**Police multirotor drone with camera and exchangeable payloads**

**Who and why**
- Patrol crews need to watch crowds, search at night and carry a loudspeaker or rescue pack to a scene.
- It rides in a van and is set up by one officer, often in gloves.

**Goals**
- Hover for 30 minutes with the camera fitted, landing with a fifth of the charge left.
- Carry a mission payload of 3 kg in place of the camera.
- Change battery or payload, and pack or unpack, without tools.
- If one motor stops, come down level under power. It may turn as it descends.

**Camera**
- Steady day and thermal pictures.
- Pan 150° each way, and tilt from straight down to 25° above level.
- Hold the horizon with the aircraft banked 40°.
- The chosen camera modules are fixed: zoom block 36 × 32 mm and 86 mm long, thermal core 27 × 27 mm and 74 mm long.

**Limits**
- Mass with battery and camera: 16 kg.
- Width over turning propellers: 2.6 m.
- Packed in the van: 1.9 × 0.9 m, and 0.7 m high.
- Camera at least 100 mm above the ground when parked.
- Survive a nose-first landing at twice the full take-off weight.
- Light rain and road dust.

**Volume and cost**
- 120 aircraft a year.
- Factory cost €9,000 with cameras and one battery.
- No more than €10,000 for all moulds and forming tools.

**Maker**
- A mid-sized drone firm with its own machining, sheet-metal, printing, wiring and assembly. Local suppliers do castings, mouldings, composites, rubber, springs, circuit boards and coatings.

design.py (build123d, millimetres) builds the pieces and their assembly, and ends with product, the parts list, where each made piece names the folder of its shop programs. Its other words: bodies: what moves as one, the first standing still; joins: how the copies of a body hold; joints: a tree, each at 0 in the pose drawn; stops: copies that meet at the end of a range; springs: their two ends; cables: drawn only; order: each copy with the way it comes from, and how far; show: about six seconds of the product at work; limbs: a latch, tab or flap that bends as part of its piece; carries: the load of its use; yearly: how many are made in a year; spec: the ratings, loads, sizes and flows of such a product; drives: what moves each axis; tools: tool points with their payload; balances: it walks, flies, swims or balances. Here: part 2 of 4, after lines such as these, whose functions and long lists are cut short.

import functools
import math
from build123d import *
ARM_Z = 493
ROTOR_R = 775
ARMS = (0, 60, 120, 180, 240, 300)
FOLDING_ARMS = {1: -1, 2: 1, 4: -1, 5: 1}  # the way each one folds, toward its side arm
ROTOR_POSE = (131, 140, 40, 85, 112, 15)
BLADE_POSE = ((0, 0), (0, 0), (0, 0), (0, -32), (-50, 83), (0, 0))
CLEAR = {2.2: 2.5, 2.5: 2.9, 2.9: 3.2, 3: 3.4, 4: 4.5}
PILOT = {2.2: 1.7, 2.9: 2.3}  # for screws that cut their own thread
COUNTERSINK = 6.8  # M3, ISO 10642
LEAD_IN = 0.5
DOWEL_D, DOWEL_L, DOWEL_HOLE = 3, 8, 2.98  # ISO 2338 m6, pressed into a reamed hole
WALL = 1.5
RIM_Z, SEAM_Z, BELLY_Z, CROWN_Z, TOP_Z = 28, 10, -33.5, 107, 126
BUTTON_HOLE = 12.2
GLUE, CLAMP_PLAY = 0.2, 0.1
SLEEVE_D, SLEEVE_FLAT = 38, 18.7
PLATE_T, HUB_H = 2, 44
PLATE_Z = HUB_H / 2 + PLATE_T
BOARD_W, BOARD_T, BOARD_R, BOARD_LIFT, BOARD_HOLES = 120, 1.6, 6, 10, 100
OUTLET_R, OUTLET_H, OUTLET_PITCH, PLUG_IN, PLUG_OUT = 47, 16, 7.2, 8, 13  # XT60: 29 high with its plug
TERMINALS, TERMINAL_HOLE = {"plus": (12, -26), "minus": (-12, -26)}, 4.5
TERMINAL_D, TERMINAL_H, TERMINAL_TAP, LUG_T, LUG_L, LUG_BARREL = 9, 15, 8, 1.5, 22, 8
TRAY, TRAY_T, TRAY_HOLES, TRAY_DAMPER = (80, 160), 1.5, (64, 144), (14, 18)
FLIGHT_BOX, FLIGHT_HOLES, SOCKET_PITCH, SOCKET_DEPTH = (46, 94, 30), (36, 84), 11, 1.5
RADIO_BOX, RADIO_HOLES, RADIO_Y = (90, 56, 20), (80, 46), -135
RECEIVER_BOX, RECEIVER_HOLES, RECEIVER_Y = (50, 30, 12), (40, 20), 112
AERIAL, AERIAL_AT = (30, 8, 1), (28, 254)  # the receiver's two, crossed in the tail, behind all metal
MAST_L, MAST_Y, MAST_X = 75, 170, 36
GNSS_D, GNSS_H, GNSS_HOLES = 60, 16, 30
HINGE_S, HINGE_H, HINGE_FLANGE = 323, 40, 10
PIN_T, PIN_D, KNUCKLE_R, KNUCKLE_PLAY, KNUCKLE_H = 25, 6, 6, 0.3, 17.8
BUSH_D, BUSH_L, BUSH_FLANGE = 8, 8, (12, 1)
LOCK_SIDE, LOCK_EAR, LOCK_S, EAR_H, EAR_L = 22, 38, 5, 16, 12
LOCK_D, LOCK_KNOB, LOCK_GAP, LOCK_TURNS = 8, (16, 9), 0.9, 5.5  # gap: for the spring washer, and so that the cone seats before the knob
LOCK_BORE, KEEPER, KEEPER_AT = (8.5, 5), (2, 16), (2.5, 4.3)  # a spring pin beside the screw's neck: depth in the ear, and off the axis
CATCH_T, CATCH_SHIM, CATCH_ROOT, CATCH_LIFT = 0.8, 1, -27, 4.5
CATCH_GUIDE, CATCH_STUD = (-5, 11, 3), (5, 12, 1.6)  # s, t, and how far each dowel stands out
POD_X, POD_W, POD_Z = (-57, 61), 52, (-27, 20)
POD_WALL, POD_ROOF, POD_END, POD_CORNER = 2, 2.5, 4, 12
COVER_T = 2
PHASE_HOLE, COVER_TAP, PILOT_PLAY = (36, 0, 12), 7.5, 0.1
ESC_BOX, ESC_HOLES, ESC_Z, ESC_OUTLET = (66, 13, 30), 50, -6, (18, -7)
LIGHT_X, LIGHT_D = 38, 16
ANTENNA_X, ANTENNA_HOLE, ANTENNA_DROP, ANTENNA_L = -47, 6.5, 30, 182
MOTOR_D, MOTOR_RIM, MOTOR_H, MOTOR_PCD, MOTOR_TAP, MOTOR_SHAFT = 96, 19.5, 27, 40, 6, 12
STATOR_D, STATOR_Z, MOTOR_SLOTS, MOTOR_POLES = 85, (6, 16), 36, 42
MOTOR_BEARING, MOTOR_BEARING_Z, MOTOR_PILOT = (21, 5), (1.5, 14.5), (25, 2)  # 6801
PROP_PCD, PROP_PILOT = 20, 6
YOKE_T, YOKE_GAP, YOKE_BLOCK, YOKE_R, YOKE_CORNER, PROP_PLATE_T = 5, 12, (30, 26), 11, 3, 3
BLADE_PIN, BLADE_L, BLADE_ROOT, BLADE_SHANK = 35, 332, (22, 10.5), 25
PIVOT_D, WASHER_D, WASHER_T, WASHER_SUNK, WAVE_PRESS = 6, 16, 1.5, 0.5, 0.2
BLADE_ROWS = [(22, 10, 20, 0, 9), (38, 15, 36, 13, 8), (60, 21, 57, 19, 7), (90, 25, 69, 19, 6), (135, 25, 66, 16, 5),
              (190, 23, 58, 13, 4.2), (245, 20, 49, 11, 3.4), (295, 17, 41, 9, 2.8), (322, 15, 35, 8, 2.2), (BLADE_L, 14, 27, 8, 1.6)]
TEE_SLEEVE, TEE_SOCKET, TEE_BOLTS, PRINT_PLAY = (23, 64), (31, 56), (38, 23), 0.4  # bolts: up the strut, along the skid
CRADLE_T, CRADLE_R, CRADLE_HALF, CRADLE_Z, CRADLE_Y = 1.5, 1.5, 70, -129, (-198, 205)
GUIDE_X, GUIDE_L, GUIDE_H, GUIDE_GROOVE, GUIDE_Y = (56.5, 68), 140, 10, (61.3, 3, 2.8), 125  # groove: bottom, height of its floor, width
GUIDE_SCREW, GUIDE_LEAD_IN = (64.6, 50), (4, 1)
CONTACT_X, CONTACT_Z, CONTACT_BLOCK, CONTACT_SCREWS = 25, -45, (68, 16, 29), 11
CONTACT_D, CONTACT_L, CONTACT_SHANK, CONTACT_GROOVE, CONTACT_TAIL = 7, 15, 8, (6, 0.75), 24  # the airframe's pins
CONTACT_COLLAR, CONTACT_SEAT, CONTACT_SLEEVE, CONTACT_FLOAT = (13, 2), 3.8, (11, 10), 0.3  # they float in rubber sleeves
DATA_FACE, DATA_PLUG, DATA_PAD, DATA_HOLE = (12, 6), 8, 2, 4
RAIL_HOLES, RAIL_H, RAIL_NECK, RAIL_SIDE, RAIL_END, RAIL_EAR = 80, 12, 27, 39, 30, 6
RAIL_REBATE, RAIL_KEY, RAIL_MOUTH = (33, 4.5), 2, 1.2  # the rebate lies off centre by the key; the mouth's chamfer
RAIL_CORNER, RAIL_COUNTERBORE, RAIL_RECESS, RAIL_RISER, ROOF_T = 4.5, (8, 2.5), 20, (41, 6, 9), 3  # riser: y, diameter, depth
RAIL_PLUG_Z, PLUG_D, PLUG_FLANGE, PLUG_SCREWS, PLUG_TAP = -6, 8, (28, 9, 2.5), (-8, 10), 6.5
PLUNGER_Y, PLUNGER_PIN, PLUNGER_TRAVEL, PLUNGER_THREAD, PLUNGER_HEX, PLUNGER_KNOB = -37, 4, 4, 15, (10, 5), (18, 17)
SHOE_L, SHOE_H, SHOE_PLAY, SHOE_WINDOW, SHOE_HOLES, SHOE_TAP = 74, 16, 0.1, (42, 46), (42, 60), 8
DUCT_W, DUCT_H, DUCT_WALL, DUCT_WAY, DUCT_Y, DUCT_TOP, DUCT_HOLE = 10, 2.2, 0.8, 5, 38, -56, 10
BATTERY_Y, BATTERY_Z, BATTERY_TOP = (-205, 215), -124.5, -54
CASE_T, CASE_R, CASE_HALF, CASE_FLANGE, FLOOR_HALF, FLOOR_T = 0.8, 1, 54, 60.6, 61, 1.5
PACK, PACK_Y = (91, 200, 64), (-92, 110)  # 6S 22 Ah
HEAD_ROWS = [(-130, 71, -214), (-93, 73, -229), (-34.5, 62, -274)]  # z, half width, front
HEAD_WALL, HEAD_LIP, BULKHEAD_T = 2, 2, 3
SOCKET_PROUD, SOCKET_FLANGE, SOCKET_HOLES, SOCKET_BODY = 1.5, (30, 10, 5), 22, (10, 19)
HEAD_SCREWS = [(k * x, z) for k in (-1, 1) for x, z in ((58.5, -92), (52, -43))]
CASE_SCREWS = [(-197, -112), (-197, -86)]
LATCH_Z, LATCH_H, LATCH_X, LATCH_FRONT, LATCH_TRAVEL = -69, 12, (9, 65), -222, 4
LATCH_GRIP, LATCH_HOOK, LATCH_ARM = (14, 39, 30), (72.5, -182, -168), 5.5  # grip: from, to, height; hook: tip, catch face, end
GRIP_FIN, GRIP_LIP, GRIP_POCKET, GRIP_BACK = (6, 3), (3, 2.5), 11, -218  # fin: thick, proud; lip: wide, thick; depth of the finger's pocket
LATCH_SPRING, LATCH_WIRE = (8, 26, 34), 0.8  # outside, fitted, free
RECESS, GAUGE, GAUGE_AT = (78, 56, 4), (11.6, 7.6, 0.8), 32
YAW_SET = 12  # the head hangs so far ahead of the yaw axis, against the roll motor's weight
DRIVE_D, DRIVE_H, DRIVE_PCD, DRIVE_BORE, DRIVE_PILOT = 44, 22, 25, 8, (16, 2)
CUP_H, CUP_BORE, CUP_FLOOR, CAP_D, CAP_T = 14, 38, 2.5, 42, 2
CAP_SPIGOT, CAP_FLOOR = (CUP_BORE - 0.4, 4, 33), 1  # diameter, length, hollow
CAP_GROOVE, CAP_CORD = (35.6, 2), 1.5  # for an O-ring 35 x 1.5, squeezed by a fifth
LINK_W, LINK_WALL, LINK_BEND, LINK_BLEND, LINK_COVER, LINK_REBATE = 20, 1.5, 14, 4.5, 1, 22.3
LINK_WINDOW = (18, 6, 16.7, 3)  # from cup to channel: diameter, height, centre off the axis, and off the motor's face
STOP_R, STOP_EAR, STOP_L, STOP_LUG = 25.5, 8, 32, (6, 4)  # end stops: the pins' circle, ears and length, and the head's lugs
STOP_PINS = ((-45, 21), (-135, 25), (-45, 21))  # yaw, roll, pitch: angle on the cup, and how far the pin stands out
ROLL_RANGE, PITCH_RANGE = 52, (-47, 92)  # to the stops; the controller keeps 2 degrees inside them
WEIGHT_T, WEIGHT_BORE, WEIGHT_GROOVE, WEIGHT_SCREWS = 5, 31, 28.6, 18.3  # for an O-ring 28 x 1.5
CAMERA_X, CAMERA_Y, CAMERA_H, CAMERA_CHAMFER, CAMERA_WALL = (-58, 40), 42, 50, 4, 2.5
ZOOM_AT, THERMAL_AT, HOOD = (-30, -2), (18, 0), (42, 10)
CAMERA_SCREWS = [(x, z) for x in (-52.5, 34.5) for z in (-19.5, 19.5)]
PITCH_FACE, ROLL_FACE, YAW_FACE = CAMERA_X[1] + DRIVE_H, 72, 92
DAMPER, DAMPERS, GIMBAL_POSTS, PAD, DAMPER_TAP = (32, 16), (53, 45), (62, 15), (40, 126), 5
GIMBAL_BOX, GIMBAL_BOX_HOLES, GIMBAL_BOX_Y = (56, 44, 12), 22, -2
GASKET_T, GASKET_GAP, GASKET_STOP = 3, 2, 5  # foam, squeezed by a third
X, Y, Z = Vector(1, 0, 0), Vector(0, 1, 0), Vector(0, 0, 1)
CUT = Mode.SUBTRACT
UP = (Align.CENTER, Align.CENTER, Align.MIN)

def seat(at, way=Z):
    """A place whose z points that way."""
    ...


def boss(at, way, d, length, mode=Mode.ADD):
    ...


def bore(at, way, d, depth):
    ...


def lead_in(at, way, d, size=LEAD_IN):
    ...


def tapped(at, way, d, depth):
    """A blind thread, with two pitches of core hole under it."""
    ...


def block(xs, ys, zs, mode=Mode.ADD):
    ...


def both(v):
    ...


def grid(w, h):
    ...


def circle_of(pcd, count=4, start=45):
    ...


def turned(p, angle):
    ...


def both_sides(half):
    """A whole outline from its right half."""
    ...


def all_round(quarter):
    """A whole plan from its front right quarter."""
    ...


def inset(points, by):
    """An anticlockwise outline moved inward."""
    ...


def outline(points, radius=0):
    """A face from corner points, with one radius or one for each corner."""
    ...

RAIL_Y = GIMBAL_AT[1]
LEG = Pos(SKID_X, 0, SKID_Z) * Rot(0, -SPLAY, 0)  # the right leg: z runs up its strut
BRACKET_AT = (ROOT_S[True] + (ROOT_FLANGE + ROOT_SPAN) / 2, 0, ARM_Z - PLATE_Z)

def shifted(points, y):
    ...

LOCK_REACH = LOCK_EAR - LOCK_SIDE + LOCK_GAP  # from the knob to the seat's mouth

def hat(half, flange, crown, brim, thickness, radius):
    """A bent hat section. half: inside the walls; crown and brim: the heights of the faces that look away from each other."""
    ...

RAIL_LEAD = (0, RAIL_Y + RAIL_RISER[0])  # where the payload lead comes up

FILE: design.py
def make_battery_guide():
    """The battery's flange runs in its groove."""
    (bottom, floor, width), (mouth, flare) = GUIDE_GROOVE, GUIDE_LEAD_IN
    with BuildPart() as guide:
        block(GUIDE_X, both(GUIDE_L / 2), (0, GUIDE_H))
        block((GUIDE_X[0], bottom), both(GUIDE_L / 2), (floor, floor + width), CUT)
        for k in (-1, 1):  # lead-ins
            with BuildSketch(Plane.YZ.offset(GUIDE_X[0])):
                add(outline([(k * (GUIDE_L / 2 - mouth), floor), (k * GUIDE_L / 2, floor - flare), (k * GUIDE_L / 2, floor + width + flare), (k * (GUIDE_L / 2 - mouth), floor + width)]))
            extrude(amount=bottom - GUIDE_X[0], mode=CUT)
            bore((GUIDE_SCREW[0], k * GUIDE_SCREW[1], 0), Z, PILOT[2.9], GUIDE_H)
    return guide.part


def make_lead_duct():
    """Lines the hole in the cradle's floor, and covers the payload's leads wherever the battery sweeps."""
    floor, (x, y), wall = CRADLE_Z + CRADLE_T, RAIL_LEAD, CRADLE_HALF
    knee, liner = x + y - DUCT_Y, DUCT_HOLE - PRINT_PLAY
    with BuildPart() as duct:
        for width, high, eye, heel, mode in ((DUCT_W, DUCT_H, liner + 4, CRADLE_R + 0.5, Mode.ADD), (DUCT_WAY, DUCT_H - DUCT_WALL, liner - 2, 0, CUT)):
            with BuildSketch(Plane.XY.offset(floor)):
                (u, v), mitre = turned((width / 2, 0), 45), width / 2 * math.tan(math.pi / 8)
                add(outline([(x - u, y - v), (knee - mitre, DUCT_Y - width / 2), (knee + width, DUCT_Y - width / 2), (knee + width, DUCT_Y + width / 2), (knee + mitre, DUCT_Y + width / 2), (x + u, y + v)]))
                with Locations(RAIL_LEAD):
                    Circle(eye / 2)
            extrude(amount=high, mode=mode)
            with BuildSketch(Plane.XZ.offset(-DUCT_Y)):
                add(outline([(knee + width, floor), (wall, floor), (wall, DUCT_TOP), (wall - high, DUCT_TOP), (wall - high, floor + high), (knee + width, floor + high)], [0, heel, 0, 0, 7 - high, 0]))
            extrude(amount=width / 2, both=True, mode=mode)
        with BuildSketch(Plane.XY.offset(floor)):
            with Locations(RAIL_LEAD):
                Circle(liner / 2)
                Circle(liner / 2 - DUCT_WALL, mode=CUT)
        extrude(amount=-CRADLE_T)
    return duct.part


def data_pocket(y, z, way, depth, length):
    """For one half of the battery's data contact, with a hole for its lead."""
    block(both((DATA_FACE[0] + PRINT_PLAY) / 2), (y, y + way * depth), [z + d for d in both((DATA_FACE[1] + PRINT_PLAY) / 2)], CUT)
    bore((0, y, z), Y * way, DATA_HOLE, length)


def make_contact_block():
    """Each pin's collar bears on the floor of a counterbore, and its E-clip on the back."""
    (w, length, h), z = CONTACT_BLOCK, CONTACT_Z + PLATE_Z
    with BuildPart() as part:
        with BuildSketch(Plane.XZ):
            add(outline(both_sides([(w / 2 - 4, -h), (w / 2, 4 - h), (w / 2, -h / 2), (CONTACT_SCREWS + 6, 0)])))
        extrude(amount=length / 2, both=True)
        for k in (-1, 1):
            mouth = Vector(k * CONTACT_X, -length / 2, z)
            bore(mouth, Y, CONTACT_COLLAR[0] + 2 * CONTACT_FLOAT, CONTACT_SEAT)
            bore(mouth, Y, CONTACT_SLEEVE[0], CONTACT_SEAT + CONTACT_SLEEVE[1])
            lead_in(mouth + Y * CONTACT_SEAT, Y, CONTACT_SLEEVE[0], 0.3)
            bore(mouth, Y, CONTACT_SHANK + 2 * CONTACT_FLOAT, length)
            bore((k * CONTACT_SCREWS, 0, 0), -Z, PILOT[2.9], 13)
        data_pocket(-length / 2, z, 1, DATA_PLUG, length)
    return part.part


# The shoe's way through the rail: middle, half width, rear end, depth
RAIL_WAYS = {"rebate": (RAIL_KEY, RAIL_REBATE[0], RAIL_END, RAIL_REBATE[1]), "neck": (0, RAIL_NECK, RAIL_END, RAIL_H), "recess": (0, RAIL_RECESS, RAIL_END + 2 * PLUG_FLANGE[2], RAIL_H)}
SOCKET_Y, SOCKET_HOLE = RAIL_WAYS["recess"][2], 6


def rail_plan():
    edge, inner = RAIL_HOLES / 2 + RAIL_EAR, RAIL_HOLES / 2 - RAIL_EAR
    return outline(all_round([(edge, -edge), (edge, -inner), (RAIL_SIDE, -inner + 9)]), [4, 5, 6, 6, 5, 4] * 2)


def make_payload_rail():
    """Payload mount: 4 M4 on an 80 square. Open to the front; a plate roofs it. The shoe goes in one way round only."""
    with BuildPart() as rail:
        with BuildSketch():
            add(rail_plan())
        extrude(amount=-RAIL_H)
        for x, half, end, depth in RAIL_WAYS.values():
            with BuildSketch():
                add(outline([(x - half, -RAIL_HOLES), (x + half, -RAIL_HOLES), (x + half, end), (x - half, end)], RAIL_CORNER))
            extrude(amount=-depth, mode=CUT)
        chamfer([edge for edge in rail.edges().group_by(Axis.Y)[0] if abs(edge.center().X) < RAIL_SIDE and -RAIL_H + 1 < edge.center().Z < -1], RAIL_MOUTH)
        for x, y in grid(RAIL_HOLES, RAIL_HOLES):
            bore((x, y, 0), -Z, CLEAR[4], RAIL_H)
            bore((x, y, -RAIL_H), Z, *RAIL_COUNTERBORE)
        with Locations(seat((0, SOCKET_Y, RAIL_PLUG_Z), Y)):  # with the drill's point
            Cylinder((PLUG_D + GLUE) / 2, SOCKET_HOLE, align=UP, mode=CUT)
            with Locations((0, 0, SOCKET_HOLE)):
                Cone((PLUG_D + GLUE) / 2, 0, 0.3 * (PLUG_D + GLUE), align=UP, mode=CUT)
        bore((0, RAIL_RISER[0], 0), -Z, *RAIL_RISER[1:])
        for x in PLUG_SCREWS:
            tapped((x, SOCKET_Y, RAIL_PLUG_Z), Y, 3, PLUG_TAP)
    return rail.part


def make_rail_roof():
    """The shoe's plunger snaps into it. Through the two holes beside that, a driver reaches the power board's terminals."""
    with BuildPart() as roof:
        with BuildSketch():
            RectangleRounded(*[RAIL_HOLES + 2 * RAIL_EAR] * 2, 4)
            RectangleRounded(48, 54, 8, mode=CUT)
            for d, places in ((CLEAR[PLUNGER_PIN], [(0, PLUNGER_Y)]), (CLEAR[4], grid(RAIL_HOLES, RAIL_HOLES)), (RAIL_RISER[1], [(0, RAIL_RISER[0])]), (7, shifted(TERMINALS.values(), -RAIL_Y))):
                with Locations(places):
                    Circle(d / 2, mode=CUT)
        extrude(amount=ROOF_T)
    return roof.part


SHOE_Y = RAIL_END - SHOE_L / 2


def make_payload_shoe():
    with BuildPart() as shoe:
        for x, half, low in ((0, RAIL_NECK - SHOE_PLAY, SHOE_H), (RAIL_KEY, RAIL_REBATE[0] - 2 * SHOE_PLAY, RAIL_REBATE[1])):
            with BuildSketch(Plane.XY.offset(-SHOE_PLAY)):
                with Locations((x, 0)):
                    RectangleRounded(2 * half, SHOE_L, 5)
            extrude(amount=SHOE_PLAY - low)
        chamfer(shoe.faces().sort_by(Axis.Z)[-1].edges(), RAIL_MOUTH)
        with BuildSketch():
            RectangleRounded(*SHOE_WINDOW, 6)
        extrude(amount=-SHOE_H, mode=CUT)
        for x, y in grid(*SHOE_HOLES):
            tapped((x, y, -SHOE_H), Z, 3, SHOE_TAP)
        bore((0, PLUNGER_Y - SHOE_Y, 0), -Z, LOCK_D, SHOE_H)
        bore((0, SHOE_L / 2, RAIL_PLUG_Z), -Y, PLUG_D + GLUE, SHOE_L / 2)
        for x in PLUG_SCREWS:
            tapped((x, SHOE_L / 2, RAIL_PLUG_Z), -Y, 3, PLUG_TAP)
    return shoe.part


# Battery

CASE_Z = BATTERY_Z + FLOOR_T
TAIL_FLAP, FLAP_GAP = CASE_HALF - CASE_R - 0.5, 0.3


def case_top_cuts():
    with BuildSketch() as cuts:
        with Locations((0, -122), (0, 32)):
            RectangleRounded(84, 132, 10)
        with Locations((0, 134), (0, 180)):
            with GridLocations(6.5, 0, 14, 1):
                SlotOverall(32, 2.5, rotation=90)
    return cuts.sketch


def make_battery_case():
    end, under = BATTERY_Y[1], BATTERY_TOP - CASE_T
    with BuildPart() as case:
        with BuildSketch(Plane.XZ.offset(-BATTERY_Y[0])):
            add(hat(CASE_HALF, CASE_FLANGE, BATTERY_TOP, CASE_Z, CASE_T, CASE_R))
        extrude(amount=BATTERY_Y[0] - end + CASE_T + CASE_R)
        with BuildSketch(Plane.YZ):  # tail flap
            start = end - CASE_T - CASE_R - 1
            add(outline([(start, BATTERY_TOP), (start, under), (end - CASE_T, under), (end - CASE_T, CASE_Z + FLAP_GAP), (end, CASE_Z + FLAP_GAP), (end, BATTERY_TOP)], [0, 0, CASE_R, 0, 0, CASE_R + CASE_T]))
        extrude(amount=TAIL_FLAP, both=True)
        extrude(Plane.XY.offset(under) * case_top_cuts(), CASE_T, mode=CUT)
        for y, z in CASE_SCREWS:
            bore((-CASE_FLANGE, y, z), X, CLEAR[2.9], 2 * CASE_FLANGE)
    return case.part


def make_battery_floor():
    with BuildPart() as floor:
        with BuildSketch():
            (front, end), w = BATTERY_Y, FLOOR_HALF
            add(outline(both_sides([(w, front), (w, end), (12, end), (10, end + 5)]), [1, 3, 1, 2, 2, 1, 3, 1]))
            for y in PACK_Y:
                with Locations((0, y - 48), (0, y + 48)):
                    RectangleRounded(60, 76, 10, mode=CUT)
        extrude(amount=FLOOR_T)
    return floor.part


def battery_back(wall=0):
    """The battery head's outline, seen from behind."""
    (z0, w0, _), (z1, w1, _), (z2, _, _) = HEAD_ROWS
    return inset(both_sides([(w0, z0), (w1, z1), (w1, z2)]), wall)


def head_body(wall=0):
    (z0, _, y0), (z1, w1, y1), (z2, w2, y2) = HEAD_ROWS
    with BuildPart() as body:
        extrude(Plane.XZ.offset(-BATTERY_Y[0] - wall) * outline(battery_back(wall)), 100)
        extrude(Plane.YZ * outline(inset([(y0, z0), (0, z0), (0, z2), (y2, z2), (y1, z1)], wall)), 100, both=True, mode=Mode.INTERSECT)
        extrude(outline(inset(both_sides([(w2, y2), (2 * w1 - w2, 2 * y1 - y2), (2 * w1 - w2, 0)]), wall * 0.99)), 200, both=True, mode=Mode.INTERSECT)
    return body.part


FACET_LOW, FACET_HIGH = (Vector(0, y, z) for z, w, y in HEAD_ROWS[1:])
FACET = Plane((FACET_LOW + FACET_HIGH) / 2, x_dir=X, z_dir=X.cross(FACET_HIGH - FACET_LOW))  # the raked face that carries the grips
BATTERY_BUTTON = FACET.location * Pos(0, -12, -RECESS[2])
GAUGE_SEAT = FACET.location * Pos(0, GAUGE_AT, -GAUGE[2])
BULKHEAD_Y = BATTERY_Y[0] - BULKHEAD_T
SLIDE_PLAY = 0.3


def make_battery_head():
    w, h, depth = RECESS
    with BuildPart() as head:
        add(head_body())
        add(head_body(HEAD_WALL), mode=CUT)
        with Locations((0, HEAD_ROWS[0][2] + HEAD_LIP, HEAD_ROWS[0][0])):  # lip along the lower edge
            Box(2 * HEAD_ROWS[0][1], 2 * HEAD_LIP, HEAD_LIP, align=(Align.CENTER, Align.MAX, Align.MIN))
        with BuildPart() as inside:
            block(both(HEAD_ROWS[1][1]), (LATCH_FRONT - 2, BULKHEAD_Y), [LATCH_Z + d for d in both(LATCH_H / 2 + 2.3)])  # the latches' guide
            for k in (-1, 1):  # a sleeve round each grip
                block((k * (LATCH_GRIP[0] - LATCH_TRAVEL - WALL), k * (LATCH_GRIP[1] + WALL)), (HEAD_ROWS[2][2], GRIP_BACK), [LATCH_Z + d for d in both(LATCH_GRIP[2] / 2 + SLIDE_PLAY + WALL)])
            for x, z in HEAD_SCREWS:
                boss((x, BULKHEAD_Y, z), -Y, 7, 70)
            with BuildSketch(FACET):
                RectangleRounded(w + 4, h + 4, 6)
            extrude(amount=-depth - WALL)
            add(head_body(HEAD_WALL / 2), mode=Mode.INTERSECT)
        with BuildSketch(FACET):
            RectangleRounded(w, h, 4)
        extrude(amount=-depth, mode=CUT)
        with Locations(GAUGE_SEAT):
            Box(GAUGE[0] + PRINT_PLAY, GAUGE[1] + 4, GAUGE[2], align=UP, mode=CUT)
        bore(GAUGE_SEAT.position - Y * 2, Y, 2, 10)
        block(both(LATCH_X[1] + SLIDE_PLAY), (LATCH_FRONT - SLIDE_PLAY, BATTERY_Y[0]), [LATCH_Z + d for d in both(LATCH_H / 2 + SLIDE_PLAY)], CUT)
        for k in (-1, 1):  # the ends of these windows stop the latches
            block((k * (LATCH_GRIP[0] - LATCH_TRAVEL), k * LATCH_GRIP[1]), (HEAD_ROWS[2][2], BATTERY_Y[0]), [LATCH_Z + d for d in both(LATCH_GRIP[2] / 2 + SLIDE_PLAY)], CUT)
            for i in range(9):  # vents
                x = k * (15 + 6.3 * i)
                block((x - 1.2, x + 1.2), (HEAD_ROWS[1][2], BULKHEAD_Y - 2), (HEAD_ROWS[0][0] + 5, HEAD_ROWS[1][0] - 5), CUT)
        with Locations(BATTERY_BUTTON):
            Hole(BUTTON_HOLE / 2, depth)
        for x, z in HEAD_SCREWS:
            bore((x, BULKHEAD_Y, z), -Y, PILOT[2.9], 9)
    return head.part


SOCKET_SCREWS = [x + d for x in both(CONTACT_X) for d in both(SOCKET_HOLES / 2)]


def make_battery_bulkhead():
    y = BATTERY_Y[0]
    with BuildPart() as bulkhead:
        extrude(Plane.XZ.offset(-y) * outline(battery_back(HEAD_WALL + 0.3)), BULKHEAD_T)
        for k in (-1, 1):
            block((k * (CASE_HALF - 9), k * (CASE_HALF - 0.1)), (y, y + 12.5), (CASE_Z + 4, BATTERY_TOP - 4))  # spigots into the case
            block((k * (LATCH_X[1] - LATCH_ARM - LATCH_TRAVEL - SLIDE_PLAY), k * 80), (BULKHEAD_Y, y), [LATCH_Z + d for d in both(LATCH_H / 2 + SLIDE_PLAY)], CUT)
            bore((k * CONTACT_X, y, CONTACT_Z), -Y, CONTACT_COLLAR[0] + PRINT_PLAY, BULKHEAD_T)
            for sy, sz in CASE_SCREWS:
                bore((k * CASE_HALF, sy, sz), X * -k, PILOT[2.9], 10)
        for x in SOCKET_SCREWS:
            bore((x, y, CONTACT_Z), -Y, CLEAR[3], BULKHEAD_T)
            lead_in((x, y, CONTACT_Z), -Y, CLEAR[3], (COUNTERSINK - CLEAR[3]) / 2)
        data_pocket(y, CONTACT_Z, -1, DATA_PAD, BULKHEAD_T)
        block(both(34), (BULKHEAD_Y, y), (-116, -84), CUT)  # for leads and air
        for x, z in HEAD_SCREWS:
            bore((x, y, z), -Y, CLEAR[2.9], BULKHEAD_T)
    return bulkhead.part


SPRING_Y = BULKHEAD_Y - SLIDE_PLAY - LATCH_SPRING[0] / 2


def make_right_latch():
    """A fingertip goes into the pocket, pushes the fin inward, and pulls the battery by the fin's lip."""
    (x0, x1), (tip, catch, end), rear = LATCH_X, LATCH_HOOK, BULKHEAD_Y - SLIDE_PLAY
    (inner, outer, high), (fin, proud), (lip, thick) = LATCH_GRIP, GRIP_FIN, GRIP_LIP
    face = Plane(Pos(0, 0, -LATCH_Z) * FACET.location)
    with BuildPart() as latch:
        with BuildSketch(Plane(face.origin, x_dir=X, z_dir=-face.y_dir)):
            Polygon((inner, -50), (outer, -50), (outer, -GRIP_POCKET), (inner + fin, -GRIP_POCKET), (inner + fin, proud - thick), (inner + fin + lip, proud - thick), (inner + fin + lip, proud - 1),
                    (inner + fin + lip - 1, proud), (inner + 1, proud), (inner, proud - 1), align=None)
        extrude(amount=2 * high, both=True)
        block((inner, outer), (HEAD_ROWS[2][2], GRIP_BACK), both(high / 2), Mode.INTERSECT)
        with Locations(face.location * Pos(inner + fin + lip, 0, -GRIP_POCKET)):  # ribs
            with GridLocations(0, 7, 1, 5):
                Box(outer, 2.5, 3, align=(Align.MIN, Align.CENTER, Align.CENTER), mode=CUT)
        with BuildSketch():  # the hook's ramp is under 30 degrees
            Polygon((x0, LATCH_FRONT), (x1, LATCH_FRONT), (x1, catch), (tip, catch), (tip, catch + 2), (x1 + 1.5, end), (x1 - LATCH_ARM, end), (x1 - LATCH_ARM, rear), (x0, rear), align=None)
        extrude(amount=LATCH_H / 2, both=True)
        block((x0, LATCH_SPRING[1] / 2), (SPRING_Y - LATCH_SPRING[0] / 2 - 0.3, rear), both(LATCH_SPRING[0] / 2 + 0.3), CUT)
    return latch.part


def make_left_latch():
    with BuildPart() as latch:
        add(make_right_latch())
        mirror(about=Plane.YZ, mode=Mode.REPLACE)
    return latch.part


def make_latch_spring():
    with BuildPart() as spring:
        boss((0, 0, 0), Z, *LATCH_SPRING[:2])
        bore((0, 0, 0), Z, LATCH_SPRING[0] - 2 * LATCH_WIRE, LATCH_SPRING[1])
    return spring.part


# Gimbal

SHOE_SCREWS = shifted(grid(*SHOE_HOLES), SHOE_Y)
BOX_SCREWS = [(x, GIMBAL_BOX_Y) for x in both(GIMBAL_BOX_HOLES / 2)]
GIMBAL_POST_AT = grid(2 * GIMBAL_POSTS[0], 2 * GIMBAL_POSTS[1])
DAMPER_AT = grid(2 * DAMPERS[0], 2 * DAMPERS[1])
LEAD_HOLE = 5  # over each stator's socket
STOP_HEAD = 5.5  # of the screw that stops the yaw


def on_stop_circle(angle):
    return turned((STOP_R, 0), angle)


def stop_angle(d):
    """Between a stop pin and a round stop that it touches."""
    return 2 * math.degrees(math.asin((DOWEL_D + d) / 4 / STOP_R))


YAW_STOP, YAW_RANGE = on_stop_circle(-90 - STOP_PINS[0][0]), round(180 - stop_angle(STOP_HEAD), 1)


def flat_plate(face, holes):
    with BuildPart() as plate:
        with BuildSketch():
            add(face)
            for d, places in holes:
                with Locations(places):
                    Circle(d / 2, mode=CUT)
        extrude(amount=PLATE_T)
    return plate.part


def make_gimbal_top():
    x, y = GIMBAL_POSTS
    face = outline(all_round([(28, -43), (x + 6, -y - 6)]), 6)
    return flat_plate(face, [(CLEAR[3], SHOE_SCREWS + BOX_SCREWS + GIMBAL_POST_AT), (10, [(0, 0)]), (22, [(44, 0), (-44, 0)]), (16, [(0, PLUNGER_Y - 1)])])


def make_damper_pad():
    holes = [(0, y) for y in both(DAMPERS[1])] + [(GIMBAL_POSTS[0] - DAMPERS[0], y) for y in both(GIMBAL_POSTS[1])]
    return flat_plate(outline(grid(*PAD)[:2] + grid(*PAD)[:1:-1], 16), [(CLEAR[3], holes)])


def make_floating_plate():
    x, y = DAMPERS
    face = outline(all_round([(14, -26), (x - 6, -y - 14), (x + 14, -y - 14), (x + 14, -y + 10), (32, -12)]), 8)
    return flat_plate(face, [(CLEAR[3], DAMPER_AT + [YAW_STOP]), (CLEAR[2.5], circle_of(DRIVE_PCD)), (DRIVE_PILOT[0] + 2 * PILOT_PLAY, [(0, 0)]), (LEAD_HOLE, [(0, DRIVE_PCD / 2)])])


def drive_holes(place, depth, play):
    """A gimbal motor's face: 4 M2.5 on a 25 circle, pilot 16."""
    for (x, y), d in [(p, CLEAR[2.5]) for p in circle_of(DRIVE_PCD)] + [((0, 0), DRIVE_PILOT[0] + play)]:
        with Locations(place * Pos(x, y, 0)):
            Cylinder(d / 2, depth, align=UP, mode=CUT)


# A link is an elbow in its own xy plane, with a cup for the next motor's stator and one for its own rotor; the cups' ears carry or meet the stop pins
ROLL_EARS = [STOP_PINS[1][0] + d for d in both(ROLL_RANGE + stop_angle(STOP_EAR))]
LINKS = {"yaw": {"stator": ROLL_FACE + DRIVE_H, "rotor": (YAW_SET, YAW_FACE), "pins": ([STOP_PINS[1][0]], [STOP_PINS[0][0]]), "stops": ([], [])},
         "roll": {"stator": PITCH_FACE, "rotor": (0, ROLL_FACE), "pins": ([STOP_PINS[2][0]], []), "stops": ([], ROLL_EARS)}}


def link_cups(link):
    """The stator's and the rotor's: z runs from the motor's face to the mouth, and x toward the bend."""
    return Plane((link["stator"], 0, 0), x_dir=Y, z_dir=X), Plane((*link["rotor"], 0), x_dir=X, z_dir=-Y)


def link_band(link, wall, start, corner=0):
    """The elbow in plan, a wall inside its faces, from so far off each motor's axis."""
    x, (end, y) = link["stator"], link["rotor"]
    points = [(x + wall, start), (x + CUP_H - wall, start), (x + CUP_H - wall, y - wall), (end + start, y - wall), (end + start, y - CUP_H + wall), (x + wall, y - CUP_H + wall)]
    return outline(points, [corner, corner, LINK_BEND + CUP_H - wall, corner, corner, LINK_BEND + wall])


def link_channel(link):
    return link_band(link, LINK_WALL, LINK_REBATE + 1, LINK_BLEND)


def cup_plan(ears):
    """A cup with its ears and the start of the elbow, all blended."""
    with BuildSketch() as plan:
        Circle(DRIVE_D / 2 + LINK_BLEND)
        Rectangle(STOP_R + 2 * LINK_BLEND, LINK_W + 2 * LINK_BLEND, align=(Align.MIN, Align.CENTER))
        for angle in ears:
            with Locations(on_stop_circle(angle)):
                Circle(STOP_EAR / 2 + LINK_BLEND)
        offset(amount=-LINK_BLEND)
    return plan.sketch

def gimbal_link(link):
    """Milled from one block. The leads lie in a channel along one side, under a bonded cover."""
    cups, (x, (end, y)), top = link_cups(link), (link["stator"], link["rotor"]), LINK_W / 2 - LINK_COVER
    window, high, off_axis, off_face = LINK_WINDOW
    with BuildPart() as part:
        extrude(link_band(link, 0, 0), LINK_W / 2, both=True)
        for cup, pins, stops in zip(cups, link["pins"], link["stops"]):
            extrude(cup * cup_plan(pins + stops), CUP_H, dir=cup.z_dir)
        block((end + LINK_REBATE, x + CUP_H), (LINK_REBATE, y), (top, LINK_W), CUT)
        extrude(Pos(0, 0, top) * link_channel(link), LINK_WALL + LINK_COVER - LINK_W, mode=CUT)
        for cup, pins in zip(cups, link["pins"]):
            mouth = cup.from_local_coords((0, 0, CUP_H))
            bore(mouth, -cup.z_dir, CUP_BORE, CUP_H - CUP_FLOOR)
            lead_in(mouth, -cup.z_dir, CUP_BORE)
            drive_holes(cup.location, CUP_FLOOR, PILOT_PLAY)
            bore(cup.from_local_coords((off_axis, 0, off_face)), cup.z_dir, window, high)
            for angle in pins:
                bore(cup.from_local_coords(on_stop_circle(angle)), cup.z_dir, DOWEL_HOLE, CUP_H)
        bore((x, DRIVE_PCD / 2, 0), X, LEAD_HOLE, CUP_FLOOR)
    return part.part


def make_yaw_arm():
    return gimbal_link(LINKS["yaw"])


def make_roll_arm():
    return gimbal_link(LINKS["roll"])


def link_cover(link):
    with BuildPart() as cover:
        extrude(link_band(link, 0, LINK_REBATE + GLUE), LINK_COVER)
    return cover.part


def make_yaw_cover():
    return link_cover(LINKS["yaw"])


def make_roll_cover():
    return link_cover(LINKS["roll"])


def plug_cap(thick, spigot, groove):
    with BuildPart() as cap:
        boss((0, 0, 0), Z, CAP_D, thick)
        boss((0, 0, 0), -Z, spigot, CAP_SPIGOT[1])
        chamfer(cap.edges().group_by(Axis.Z)[0] + cap.edges().group_by(Axis.Z)[-1], LEAD_IN)
        with BuildSketch(Plane.XY.offset(-CAP_SPIGOT[1] / 2)):
            Circle(spigot / 2)
            Circle(groove / 2, mode=CUT)
        extrude(amount=CAP_GROOVE[1] / 2, both=True, mode=CUT)
    return cap.part


def make_cap():
    with BuildPart() as cap:
        add(plug_cap(CAP_T, CAP_SPIGOT[0], CAP_GROOVE[0]))
        bore((0, 0, CAP_T - CAP_FLOOR), -Z, CAP_SPIGOT[2], CAP_T + CAP_SPIGOT[1])
    return cap.part


WEIGHT_SPIGOT = WEIGHT_BORE - PRINT_PLAY


def make_balance_cap():
    """Solid brass on the head's free side: it balances the pitch motor and the roll arm about the roll axis."""
    with BuildPart() as cap:
        add(plug_cap(WEIGHT_T, WEIGHT_SPIGOT, WEIGHT_GROOVE))
        for x in both(WEIGHT_SCREWS):
            bore((x, 0, 0), Z, CLEAR[2.2], WEIGHT_T)
    return cap.part


def camera_section(wall=0):
    (x0, x1), z, c = CAMERA_X, CAMERA_H / 2, CAMERA_CHAMFER
    return outline(inset([(x0 + c, -z), (x1 - c, -z), (x1, c - z), (x1, z - c), (x1 - c, z), (x0 + c, z), (x0, z - c), (x0, c - z)], wall))


CAMERA_BACK = CAMERA_Y - PLATE_T - GASKET_GAP
WINDOWS = {"zoom": (ZOOM_AT, -CAMERA_Y - HOOD[1] + 4, 37), "thermal": (THERMAL_AT, -CAMERA_Y + 4, 34)}  # place, seat, diameter


def make_camera_head():
    with BuildPart() as head:
        extrude(Plane.XZ.offset(-CAMERA_BACK) * camera_section(), CAMERA_BACK + CAMERA_Y)
        chamfer(head.faces().sort_by(Axis.Y)[0].edges(), 1.5)
        block([ZOOM_AT[0] + d for d in both(HOOD[0] / 2 - 1)], (2 - CAMERA_Y, CAMERA_BACK), (CAMERA_H / 2, CAMERA_H / 2 + 1))  # ribbed panel over the zoom camera
        for y in (-12, 14):
            block(CAMERA_X, (y - 1.5, y + 1.5), (CAMERA_H / 2, CAMERA_H), CUT)
        extrude(Plane.XZ.offset(-CAMERA_BACK) * camera_section(CAMERA_WALL), CAMERA_BACK + CAMERA_Y - CAMERA_WALL, mode=CUT)
        boss((ZOOM_AT[0], 1 - CAMERA_Y, ZOOM_AT[1]), -Y, HOOD[0], HOOD[1] + 1)
        boss((THERMAL_AT[0], 1 - CAMERA_Y, THERMAL_AT[1]), Y, 38, 5)
        for (x, z), y, d in WINDOWS.values():
            bore((x, y, z), -Y, d + PRINT_PLAY, 10)
            bore((x, y, z), Y, d - 4, 12)
        for x, z in CAMERA_SCREWS:
            boss((x, CAMERA_BACK, z), -Y, 7, 12)
            boss((x, CAMERA_BACK, z), Y, GASKET_STOP, GASKET_GAP)
            bore((x, CAMERA_BACK + GASKET_GAP, z), -Y, PILOT[2.2], 9)
        drive_holes(seat((CAMERA_X[1], 0, 0), -X), CAMERA_WALL, PRINT_PLAY)
        lead_in((CAMERA_X[1], 0, 0), -X, DRIVE_PILOT[0] + PRINT_PLAY)
        for end, k in zip(PITCH_RANGE, (-1, 1)):  # the stop pin swings between two lugs
            boss((CAMERA_X[1], *on_stop_circle(STOP_PINS[2][0] - end - k * stop_angle(STOP_LUG[0]))), X, *STOP_LUG)
        boss((CAMERA_X[0], 0, 0), X, CAP_D, CAP_SPIGOT[1])
        for y in both(WEIGHT_SCREWS):
            boss((CAMERA_X[0], y, 0), X, 5, 9)
            bore((CAMERA_X[0], y, 0), X, PILOT[2.2], 9)
        bore((CAMERA_X[0], 0, 0), X, WEIGHT_BORE, CAP_SPIGOT[1])  # a driver reaches the motor's screws through here
        lead_in((CAMERA_X[0], 0, 0), X, WEIGHT_BORE)
    return head.part


MODULE_SCREWS = [(ZOOM_AT[0] + d, ZOOM_AT[1]) for d in both(12)] + [(THERMAL_AT[0] + d, THERMAL_AT[1]) for d in both(9)]


def make_head_gasket():
    with BuildPart() as gasket:
        with BuildSketch():
            add(camera_section())
            with BuildSketch(mode=CUT):
                add(camera_section(CAMERA_WALL))
                with Locations(CAMERA_SCREWS):
                    RectangleRounded(8, 8, 3, mode=CUT)
            with Locations(CAMERA_SCREWS):
                Circle(GASKET_STOP / 2 + 0.1, mode=CUT)
        extrude(amount=GASKET_T)
    return gasket.part


def make_head_back():
    return flat_plate(camera_section(), [(CLEAR[2.2], CAMERA_SCREWS), (CLEAR[2.5], MODULE_SCREWS)])


# Bought units

def make_motor_base():
    with BuildPart() as base:
        with BuildSketch():
            Circle(MOTOR_D / 2 - 2)
            with PolarLocations(PHASE_HOLE[0], 6):
                RectangleRounded(16, 24, 6, mode=CUT)
        extrude(amount=3)
        boss((0, 0, 0), Z, MOTOR_PCD + 9, MOTOR_TAP)
        boss((0, 0, 0), Z, 27, MOTOR_BEARING_Z[1] + MOTOR_BEARING[1])
        boss((0, 0, 0), -Z, *MOTOR_PILOT)
        bore((0, 0, 0), Z, MOTOR_BEARING[0] - 3, MOTOR_H)
        bore((0, 0, -MOTOR_PILOT[1]), Z, MOTOR_BEARING[0], MOTOR_PILOT[1] + MOTOR_BEARING_Z[0] + MOTOR_BEARING[1])
        bore((0, 0, MOTOR_BEARING_Z[1]), Z, *MOTOR_BEARING)
        for x, y in circle_of(MOTOR_PCD):
            bore((x, y, 0), Z, 4, MOTOR_TAP)
    return base.part


def make_motor_windings():
    low, high = STATOR_Z
    with BuildPart() as stator:
        with BuildSketch(Plane.XY.offset(low)):
            Circle(STATOR_D / 2 - 11)
            Circle(27 / 2, mode=CUT)
            with PolarLocations(21, 6):
                Circle(6, mode=CUT)
        extrude(amount=high - low)
        with Locations((0, 0, (low + high) / 2)):
            with PolarLocations(STATOR_D / 2 - 6, MOTOR_SLOTS):
                Box(11.8, 4.6, high - low + 3)
    return stator.part


def make_motor_bearing():
    with BuildPart() as bearing:
        boss((0, 0, 0), Z, *MOTOR_BEARING)
        bore((0, 0, 0), Z, MOTOR_SHAFT + 0.06, MOTOR_BEARING[1])
        with BuildSketch(Plane.XY, Plane.XY.offset(MOTOR_BEARING[1] - 0.4)):  # shields
            Circle(9.2)
            Circle(7.4, mode=CUT)
        extrude(amount=0.4, mode=CUT)
    return bearing.part


def make_motor_bell():
    r = MOTOR_D / 2
    with BuildPart() as bell:
        with BuildSketch(Plane.XZ):
            Polygon((r - 2.5, 3.6), (r, 3.6), (r, MOTOR_RIM - 1.5), (r - 1.5, MOTOR_RIM), (19, MOTOR_RIM + 1), (16, MOTOR_H), (PROP_PILOT / 2 - 0.02, MOTOR_H), (PROP_PILOT / 2 - 0.02, MOTOR_H + 4), (0, MOTOR_H + 4),
                    (0, 0.3), (7.2, 0.3), (7.2, MOTOR_BEARING_Z[0] - 0.05), (MOTOR_SHAFT / 2, MOTOR_BEARING_Z[0] - 0.05), (MOTOR_SHAFT / 2, 19.55), (7.2, 19.55), (7.2, 20.5), (14, 20.5), (16, MOTOR_RIM - 1.5), (r - 2.5, MOTOR_RIM - 1.5), align=None)
        revolve(axis=Axis.Z)
        chamfer(bell.edges().filter_by(GeomType.CIRCLE).group_by(Axis.Z)[-1], LEAD_IN)
        with BuildSketch(Plane.XY.offset(MOTOR_RIM - 2)):  # windows between six spokes
            with PolarLocations(0, 6):
                add(outline([(22, -7), (38, -18.5), (44, 0), (38, 18.5), (22, 7)], [3, 3, 30, 3, 3]))
        extrude(amount=MOTOR_H, mode=CUT)
        with Locations((0, 0, sum(STATOR_Z) / 2)):
            with PolarLocations(STATOR_D / 2 + 1.9, MOTOR_POLES):
                Box(3, 5.2, 11)
        for x, y in circle_of(PROP_PCD):
            bore((x, y, MOTOR_H), -Z, 3, 6)
    return bell.part


def blade(hand):
    foil = [(0, 0), (0.06, 0.36), (0.3, 0.62), (0.65, 0.46), (1, 0.05), (1, -0.05), (0.65, -0.2), (0.3, -0.38), (0.06, -0.28), (0, 0)]
    sections = []
    for r, lead, chord, pitch, thick in BLADE_ROWS:
        points = [Vector(r, hand * y, z + BLADE_ROOT[1] / 2) for y, z in (turned((lead - u * chord, (v - 0.12) * thick), pitch) for u, v in foil)]
        skin = Edge.make_spline(points[5:] + points[1:5], parameters=[0, 3, 6, 8.4, 9.6, 10.8, 13.2, 16.2, 19.2])
        sections.append(Wire([skin, Edge.make_line(points[4], points[5])]))
    with BuildPart() as part:
        add(Solid.make_loft(sections))
        boss((0, 0, 0), Z, *BLADE_ROOT)
        block((0, BLADE_SHANK), both(BLADE_ROOT[0] / 2), (0, BLADE_ROOT[1]))
        bore((0, 0, 0), Z, PIVOT_D, BLADE_ROOT[1])
    return part.part


def make_blade_ccw():
    return blade(1)


def make_blade_cw():
    return blade(-1)


def make_drive_stator():
    with BuildPart() as stator:
        boss((0, 0, 0), Z, DRIVE_D, 7)  # holds the encoder and the driver
        boss((0, 0, 0), Z, DRIVE_D - 8, 16)
        boss((0, 0, 0), -Z, *DRIVE_PILOT)
        chamfer(stator.edges().group_by(Axis.Z)[0], LEAD_IN)
        bore((0, 0, -DRIVE_PILOT[1]), Z, DRIVE_BORE + 4.06, DRIVE_H)
        for x, y in circle_of(DRIVE_PCD):
            bore((x, y, 0), Z, 2.5, 5)
    return stator.part


def make_drive_rotor():
    with BuildPart() as rotor:
        boss((0, 0, 7.5), Z, DRIVE_D, DRIVE_H - 7.5)
        bore((0, 0, 0), Z, DRIVE_D - 7.4, 16.1)
        boss((0, 0, 0.5), Z, DRIVE_BORE + 4, DRIVE_H - 1)
        boss((0, 0, DRIVE_H), Z, *DRIVE_PILOT)
        chamfer(rotor.edges().group_by(Axis.Z)[-1], LEAD_IN)
        bore((0, 0, 0), Z, DRIVE_BORE, DRIVE_H + DRIVE_PILOT[1])
        for x, y in circle_of(DRIVE_PCD):
            bore((x, y, DRIVE_H), -Z, 2.5, 5)
    return rotor.part


def boxed_unit(size, holes=(), sockets=(0, 0, 0, 0), through=False):
    """A cased unit that stands on z = 0, with tapped holes underneath or plain ones through it, and so many sockets in its front, right, rear and left."""
    with BuildPart() as unit:
        Box(*size, align=UP)
        fillet(unit.edges().filter_by(Axis.Z), min(size) / 6)
        for x, y in holes:
            bore((x, y, 0), Z, *((CLEAR[3], size[2]) if through else (3, 6)))
        for side, count in enumerate(sockets):
            with Locations(Rot(0, 0, 90 * side) * Pos(0, -size[1 - side % 2] / 2, size[2] / 2)):
                for i in range(count):
                    with Locations(((i - (count - 1) / 2) * SOCKET_PITCH, 0)):
                        Box(8, 2 * SOCKET_DEPTH, 4, mode=CUT)
    return unit.part


XT60 = [(4, 8), (-4, 8), (-4, -5.5), (-1.5, -8), (1.5, -8), (4, -5.5)]  # the chamfered end is the minus pole
ESC_SOCKET = Plane((*ESC_OUTLET, ESC_BOX[1] + 4), x_dir=Z, z_dir=-X).location


def make_arm_socket():
    with BuildPart() as socket:
        extrude(outline(XT60), OUTLET_H)
        extrude(Pos(0, 0, OUTLET_H) * outline(inset(XT60, 0.8)), -PLUG_IN, mode=CUT)
    return socket.part


def make_arm_plug():
    with BuildPart() as plug:
        extrude(outline(XT60), PLUG_OUT)
        extrude(outline(inset(XT60, 0.78)), -PLUG_IN)  # its shell is a little tight in the socket's
    return plug.part


def make_speed_controller():
    """With an XT60 socket that lies on its face."""
    with BuildPart() as controller:
        add(boxed_unit((ESC_BOX[0], ESC_BOX[2], ESC_BOX[1]), [(x, 0) for x in both(ESC_HOLES / 2)], (0, 0, 0, 1)))
        add(ESC_SOCKET * make_arm_socket())
    return controller.part


def make_flight_controller():
    return boxed_unit(FLIGHT_BOX, grid(*FLIGHT_HOLES), (3, 7, 3, 7))


def make_radio():
    return boxed_unit(RADIO_BOX, grid(*RADIO_HOLES), (5, 0, 0, 0), through=True)


def make_receiver():
    return boxed_unit(RECEIVER_BOX, grid(*RECEIVER_HOLES)[::3], (3, 0, 2, 0), through=True)


def make_gimbal_controller():
    return boxed_unit(GIMBAL_BOX, [(x, 0) for x in both(GIMBAL_BOX_HOLES / 2)], (3, 0, 3, 0))


def make_inertial_sensor():
    return boxed_unit((12, 20, 3))


def make_management_board():
    return boxed_unit((50, 100, 6))


def make_pack():
    return boxed_unit(PACK)


def make_satellite_receiver():
    with BuildPart() as puck:
        boss((0, 0, 0), Z, GNSS_D, GNSS_H)
        fillet(puck.edges().group_by(Axis.Z)[-1], 7)
        for x in both(GNSS_HOLES / 2):
            bore((x, 0, 0), Z, 3, 6)
    return puck.part


def camera_module(body, lens, holes):
    with BuildPart() as module:
        Box(*body, align=UP)
        boss((0, 0, body[2]), Z, *lens)
        bore((0, 0, body[2] + lens[1]), -Z, lens[0] - 5, 1.5)
        for x in both(holes):
            bore((x, 0, 0), Z, 2.5, 5)
    return module.part


def make_zoom_camera():
    return camera_module((36, 32, 66), (31, 20), 12)


def make_thermal_camera():
    return camera_module((27, 27, 50), (27, 24), 9)


def washer(inside, outside, thick):
    with BuildPart() as part:
        boss((0, 0, 0), Z, outside, thick)
        if inside:
            bore((0, 0, 0), Z, inside, thick)
    return part.part


def damper(d, h, waist, wall):
    """Hollow and vented, so that its thin wall bends."""
    profile = [(-d, 0), (d / 2, 0), (d / 2, h * 0.32), (waist / 2, h / 2), (d / 2, h * 0.68), (d / 2, h), (-d, h)]
    with BuildPart() as part:
        with BuildSketch(Plane.XZ):
            add(outline([(max(r, 0), z) for r, z in profile], [0] + [h / 10] * 5 + [0]))
            add(outline([(max(r, 0), z) for r, z in inset(profile, wall)]), mode=CUT)
        revolve(axis=Axis.Z)
        for z, way in ((0, Z), (h, -Z)):
            boss((0, 0, z), way, 6, DAMPER_TAP)
            bore((0, 0, z), way, 3, DAMPER_TAP)
        bore((0, 0, h / 2), Y, 1.5, d)
    return part.part


def make_light():
    with BuildPart() as light:
        boss((0, 0, 0), -Z, LIGHT_D, COVER_T + 4)
        fillet(light.edges().group_by(Axis.Z)[0], 3.5)
        boss((0, 0, 0), Z, LIGHT_D + 5, 5)
    return light.part


def make_antenna():
    """Its stem hangs from z = 0, and the rod is turned in along the arm; its swivel is drawn stiff"""
    with BuildPart() as antenna:
        boss((0, 0, 0), -Z, 13, ANTENNA_DROP + 7)
        fillet(antenna.edges().group_by(Axis.Z)[0], 4)
        with BuildSketch(Plane.XY.offset(-ANTENNA_DROP)):
            Polygon((0, 0), (0, 6.2), (-0.65 * ANTENNA_L, 6.2), (-0.78 * ANTENNA_L, 4.2), (-ANTENNA_L, 4), (-ANTENNA_L, 0), align=None)
        revolve(axis=Axis((0, 0, -ANTENNA_DROP), X))
        fillet(antenna.edges().group_by(Axis.X)[0], 3)
        boss((0, 0, 0), Z, 6.35, 9)
    return antenna.part


def hexagon(across, inside, height, crown=0):
    with BuildPart() as nut:
        with BuildSketch():
            RegularPolygon(across / 2, 6, major_radius=False)
        extrude(amount=height)
        if crown:
            boss((0, 0, 0), Z, across - 0.4, crown)
        bore((0, 0, 0), Z, inside, height + crown)
    return nut.part


def stepped(steps, inside=0):
    """A round part from (diameter, from, to)."""
    with BuildPart() as part:
        for d, low, high in steps:
            boss((0, 0, low), Z, d, high - low)
        if inside:
            bore((0, 0, min(s[1] for s in steps)), Z, inside, 100)
    return part.part


def make_contact_socket():
    """On the battery: its metal lies 3 inside an insulating collar. z = 0 is the bulkhead's face."""
    with BuildPart() as socket:
        add(stepped([(CONTACT_COLLAR[0], -BULKHEAD_T - SOCKET_FLANGE[2], SOCKET_PROUD), (SOCKET_BODY[0], -SOCKET_BODY[1], 0)]))
        with BuildSketch(Plane.XY.offset(-BULKHEAD_T)):
            SlotOverall(*SOCKET_FLANGE[:2])
            with Locations([(x, 0) for x in both(SOCKET_HOLES / 2)]):
                Circle(3 / 2, mode=CUT)
        extrude(amount=-SOCKET_FLANGE[2])
        bore((0, 0, SOCKET_PROUD), -Z, CONTACT_D, CONTACT_L + 1)
        lead_in((0, 0, SOCKET_PROUD), -Z, CONTACT_D, 1)
    return socket.part


CONTACT_CLIP = CONTACT_BLOCK[1] - CONTACT_SEAT  # from the pin's collar to its groove


def make_contact_pin():
    """On the airframe: a collar takes the push, and an E-clip the pull."""
    (groove, width), collar = CONTACT_GROOVE, CONTACT_COLLAR[1]
    with BuildPart() as pin:
        add(stepped([(CONTACT_D - 0.05, 0, collar + CONTACT_L), (CONTACT_COLLAR[0], 0, collar), (CONTACT_SHANK, -CONTACT_CLIP, 0), (groove, -CONTACT_TAIL, 0), (CONTACT_SHANK, -CONTACT_TAIL, -CONTACT_CLIP - width)]))
        chamfer(pin.edges().group_by(Axis.Z)[-1], 1.5)
        chamfer(pin.edges().group_by(Axis.Z)[0], LEAD_IN)
    return pin.part


def slab(size):
    with BuildPart() as part:
        Box(*size, align=UP)
    return part.part


def make_charge_gauge():
    with BuildPart() as gauge:
        Box(*GAUGE, align=UP)
        with Locations((0, 0, GAUGE[2])):
            with GridLocations(2.5, 0, 4, 1):  # lamps
                Box(1.5, 4, 0.4, mode=CUT)
    return gauge.part


def make_battery_terminal():
    with BuildPart() as terminal:
        add(stepped([(TERMINAL_HOLE - 0.1, 0, BOARD_T), (TERMINAL_D, -TERMINAL_H, 0)]))
        bore((0, 0, -TERMINAL_H), Z, 5, TERMINAL_TAP)
    return terminal.part


def make_ring_lug():
    with BuildPart() as lug:
        with BuildSketch():
            Circle(11 / 2)
            Rectangle(LUG_BARREL - 1, LUG_L / 2, align=(Align.CENTER, Align.MAX))
            Circle(5.3 / 2, mode=CUT)
        extrude(amount=-LUG_T)
        boss((0, -LUG_L, -LUG_BARREL / 2 - 0.2), Y, LUG_BARREL, 13)
    return lug.part


def payload_connector(length):
    """Its mating face is z = 0. Two screws at unequal distances clock it."""
    with BuildPart() as part:
        with BuildSketch():
            with Locations((sum(PLUG_SCREWS) / 2, 0)):
                RectangleRounded(*PLUG_FLANGE[:2], 2)
        extrude(amount=PLUG_FLANGE[2])
        boss((0, 0, PLUG_FLANGE[2]), Z, PLUG_D, length)
        chamfer(part.edges().group_by(Axis.Z)[-1], LEAD_IN)
        for x in PLUG_SCREWS:
            bore((x, 0, 0), Z, CLEAR[3], PLUG_FLANGE[2])
            lead_in((x, 0, 0), Z, CLEAR[3], (COUNTERSINK - CLEAR[3]) / 2)
    return part.part


def make_plunger_body():
    with BuildPart() as body:
        boss((0, 0, 0), -Z, LOCK_D, PLUNGER_THREAD)
        chamfer(body.edges().group_by(Axis.Z)[0], 0.6)
        add(hexagon(PLUNGER_HEX[0], PLUNGER_PIN, PLUNGER_HEX[1]))
        bore((0, 0, PLUNGER_HEX[1]), -Z, PLUNGER_PIN + 0.06, PLUNGER_HEX[1] + PLUNGER_THREAD)
    return body.part


def make_plunger_pin():
    (d, h), low, tip = PLUNGER_KNOB, PLUNGER_HEX[1] + 0.3, PLUNGER_THREAD + PLUNGER_TRAVEL
    with BuildPart() as pin:
        with BuildSketch(Plane.XZ):
            add(outline([(0, low), (0.3 * d, low), (0.3 * d, low + 0.35 * h), (d / 2, low + 0.55 * h), (d / 2, low + 0.8 * h), (d / 4, low + h), (0, low + h)], [0, 0, 5, 2, 2, 6, 0]))
        revolve(axis=Axis.Z)
        boss((0, 0, low), -Z, PLUNGER_PIN, low + tip)
        chamfer(pin.edges().group_by(Axis.Z)[0], 0.3)
    return pin.part


def dowel(length):
    with BuildPart() as pin:
        boss((0, 0, 0), Z, DOWEL_D, length)
        chamfer(pin.edges().filter_by(GeomType.CIRCLE), 0.3)
    return pin.part


def make_keeper():
    (d, length), wall, slot = KEEPER, 0.4, 0.24
    with BuildPart() as pin:
        with Locations((0, 0, -length / 2)):
            Cylinder(d / 2, length)
            chamfer(pin.edges().filter_by(GeomType.CIRCLE), 0.45, wall / 2)
            Cylinder(d / 2 - wall, length, mode=CUT)
        with Locations((0, -d / 2, -length / 2)):
            Box(slot, d, length, mode=CUT)
    return pin.part


def make_bush():
    with BuildPart() as bush:
        add(stepped([(BUSH_FLANGE[0], 0, BUSH_FLANGE[1]), (BUSH_D, BUSH_FLANGE[1] - BUSH_L, 0)]))
        chamfer(bush.edges().group_by(Axis.Z)[0] + bush.edges().group_by(Axis.Z)[-1], 0.4)
        bore((0, 0, BUSH_FLANGE[1]), -Z, PIN_D + 0.02, BUSH_L)
        lead_in((0, 0, BUSH_FLANGE[1]), -Z, PIN_D + 0.02, 0.4)
    return bush.part


def make_button():
    """Snaps into a panel of 1.5 by two barbed arms."""
    with BuildPart() as button:
        add(stepped([(14, 0, 1.5), (9, 0, 2), (12, -12, 0)]))
        for k in (-1, 1):
            block((k * 4, k * 7), both(2.5), (-WALL + 0.5, -10), CUT)
            with BuildSketch(Plane.XZ):
                add(outline([(k * x, z) for x, z in ((5, -10), (5.7, -10), (5.7, -5), (6.5, -2), (6.5, -WALL), (5, -WALL))]))
            extrude(amount=1.5, both=True)
    return button.part


def o_ring(bore_d, groove):
    with BuildPart() as ring:
        Torus((bore_d + groove) / 4, CAP_CORD / 2)
    return ring.part


def e_clip(groove, outside):
    with BuildPart() as clip:
        with BuildSketch():
            Circle(outside / 2)
            Circle(groove / 2, mode=CUT)
            Rectangle(outside, 0.82 * groove, align=(Align.MIN, Align.CENTER), mode=CUT)
        extrude(amount=0.7)
    return clip.part


HEADS = {("ISO7380", 3): (5.7, 1.65), ("ISO7380", 4): (7.6, 2.2), ("ISO7380", 5): (9.5, 2.75), ("ISO4762", 3): (5.5, 3), ("ISO4762", 4): (7, 4), ("ISO7045", 2.5): (5, 2.1), ("ISO10642", 3): (6.72, 0),
         ("TAPPING", 2.2): (4.2, 1.8), ("TAPPING", 2.9): (5.5, 2.4)}


@functools.cache
def screw(name):
    kind, size = name.split()
    d, length = (float(v) for v in size.lstrip("M").split("x"))
    across, high = HEADS[kind, d]
    with BuildPart() as part:
        if high:
            boss((0, 0, 0), Z, across, high)
            fillet(part.edges().group_by(Axis.Z)[-1], 0.3 if kind == "ISO4762" else high * 0.7)
        else:
            Cone(d / 2, across / 2, (across - d) / 2, align=(Align.CENTER, Align.CENTER, Align.MAX))
        boss((0, 0, 0), -Z, d, length)
        with BuildSketch(Plane.XY.offset(high)):
            RegularPolygon(d / 3, 6, major_radius=False)
        extrude(amount=-d / 3, mode=CUT)
    return part.part


PIVOT_L, PIVOT_THREAD = YOKE_T + YOKE_GAP + PROP_PLATE_T, 7


def make_blade_screw():
    """Its shoulder bears in the plate and in the yoke."""
    with BuildPart() as part:
        add(stepped([(11, 0, 2), (PIVOT_D - 0.03, -PIVOT_L, 0), (5, -PIVOT_L - PIVOT_THREAD, 0)]))
        chamfer(part.edges().group_by(Axis.Z)[-1] + part.edges().group_by(Axis.Z)[0], 0.6)
        chamfer(part.edges().filter_by(GeomType.CIRCLE).filter_by_position(Axis.Z, -PIVOT_L, -PIVOT_L).sort_by(SortBy.RADIUS)[-1], 0.3)
        with BuildSketch(Plane.XY.offset(2)):
            RegularPolygon(1.5, 6, major_radius=False)
        extrude(amount=-3, mode=CUT)
    return part.part


# Where everything stands

HUB = Pos(0, 0, ARM_Z)
ARM = [HUB * Rot(0, 0, angle) for angle in ARMS]
HINGE = [ARM[k] * Pos(HINGE_S, 0, 0) * Rot(0 if way > 0 else 180, 0, 0) for k, way in FOLDING_ARMS.items()]
PIN = [ARM[k] * Pos(HINGE_S, way * PIN_T, 0) for k, way in FOLDING_ARMS.items()]
POD = [arm * Pos(ROTOR_R, 0, 0) for arm in ARM]
MOTOR = [pod * Pos(0, 0, POD_Z[1]) for pod in POD]
ROTOR = [motor * Rot(0, 0, pose - angle) for motor, pose, angle in zip(MOTOR, ROTOR_POSE, ARMS)]
BLADE_SEAT = [rotor * Rot(0, 0, 180 * i) * Pos(BLADE_PIN, 0, MOTOR_H + YOKE_T) for rotor in ROTOR for i in (0, 1)]
BLADE_LIFT = WASHER_T - WASHER_SUNK
BLADE = [place * Pos(0, 0, BLADE_LIFT) * Rot(0, 0, BLADE_POSE[n // 2][n % 2]) for n, place in enumerate(BLADE_SEAT)]
PROP_TOP = MOTOR_H + PIVOT_L
LOCKS = [hinge * seat((LOCK_S, -LOCK_SIDE - LOCK_REACH, 0), -Y) for hinge in HINGE]
UNDERSIDES = [(hinge, -hand) for hinge, hand in zip(HINGE, FOLDING_ARMS.values())]  # and which way along its own z that lies
CATCHES = [hinge * Pos(0, 0, k * (SLEEVE_FLAT + CATCH_SHIM + CATCH_T / 2) - CATCH_T / 2) for hinge, k in UNDERSIDES]
CATCH_DOWELS = [hinge * seat((s, t, k * (HINGE_H / 2 + proud)), Z * -k) for s, t, proud in (CATCH_GUIDE, CATCH_STUD) for hinge, k in UNDERSIDES]
ESC = [pod * Pos(0, POD_WALL - POD_W / 2, ESC_Z) * Rot(-90, 0, 0) for pod in POD]
COVER = [pod * Pos(0, 0, POD_Z[0] - COVER_T) for pod in POD]
LEGS = [LEG, Rot(0, 0, 180) * LEG]
BRACKETS = [Pos(BRACKET_AT), Rot(0, 0, 180) * Pos(BRACKET_AT)]
BOARD_Z = BOARD_LIFT - HUB_H / 2
OUTLETS = [arm * Pos(OUTLET_R, 0, BOARD_Z + BOARD_T) for arm in ARM]
LUG_Z = BOARD_Z - TERMINAL_H
AERIALS = [HUB * Pos(k * AERIAL_AT[0], AERIAL_AT[1], BELLY_Z + WALL) * Rot(0, 0, 45 * k) for k in (-1, 1)]
BATTERY_SOCKETS = [HUB * Plane((x, BATTERY_Y[0], CONTACT_Z), x_dir=X, z_dir=Y).location for x in (*both(CONTACT_X), 0)]  # the last is the data contact's
CONTACT_PINS = [HUB * Plane((x, BATTERY_Y[0] + CONTACT_SEAT, CONTACT_Z), x_dir=Z, z_dir=-Y).location for x in both(CONTACT_X)]
TRAY_Z, DECK_Z = PLATE_Z + TRAY_DAMPER[1], PLATE_Z + MAST_L
RAIL = HUB * Pos(0, RAIL_Y, CRADLE_Z - ROOF_T)
PLUNGER = RAIL * seat((0, PLUNGER_Y, -SHOE_H), -Z)
PAYLOAD_PLUGS = [RAIL * Plane((0, RAIL_END + PLUG_FLANGE[2], RAIL_PLUG_Z), x_dir=X, z_dir=Y * k).location for k in (1, -1)]
GIMBAL_TOP = RAIL * Pos(0, 0, -SHOE_H - PLATE_T)
PADS = GIMBAL_TOP * Pos(0, 0, -HUB_H)
FLOATING = PADS * Pos(0, 0, DAMPER[1])
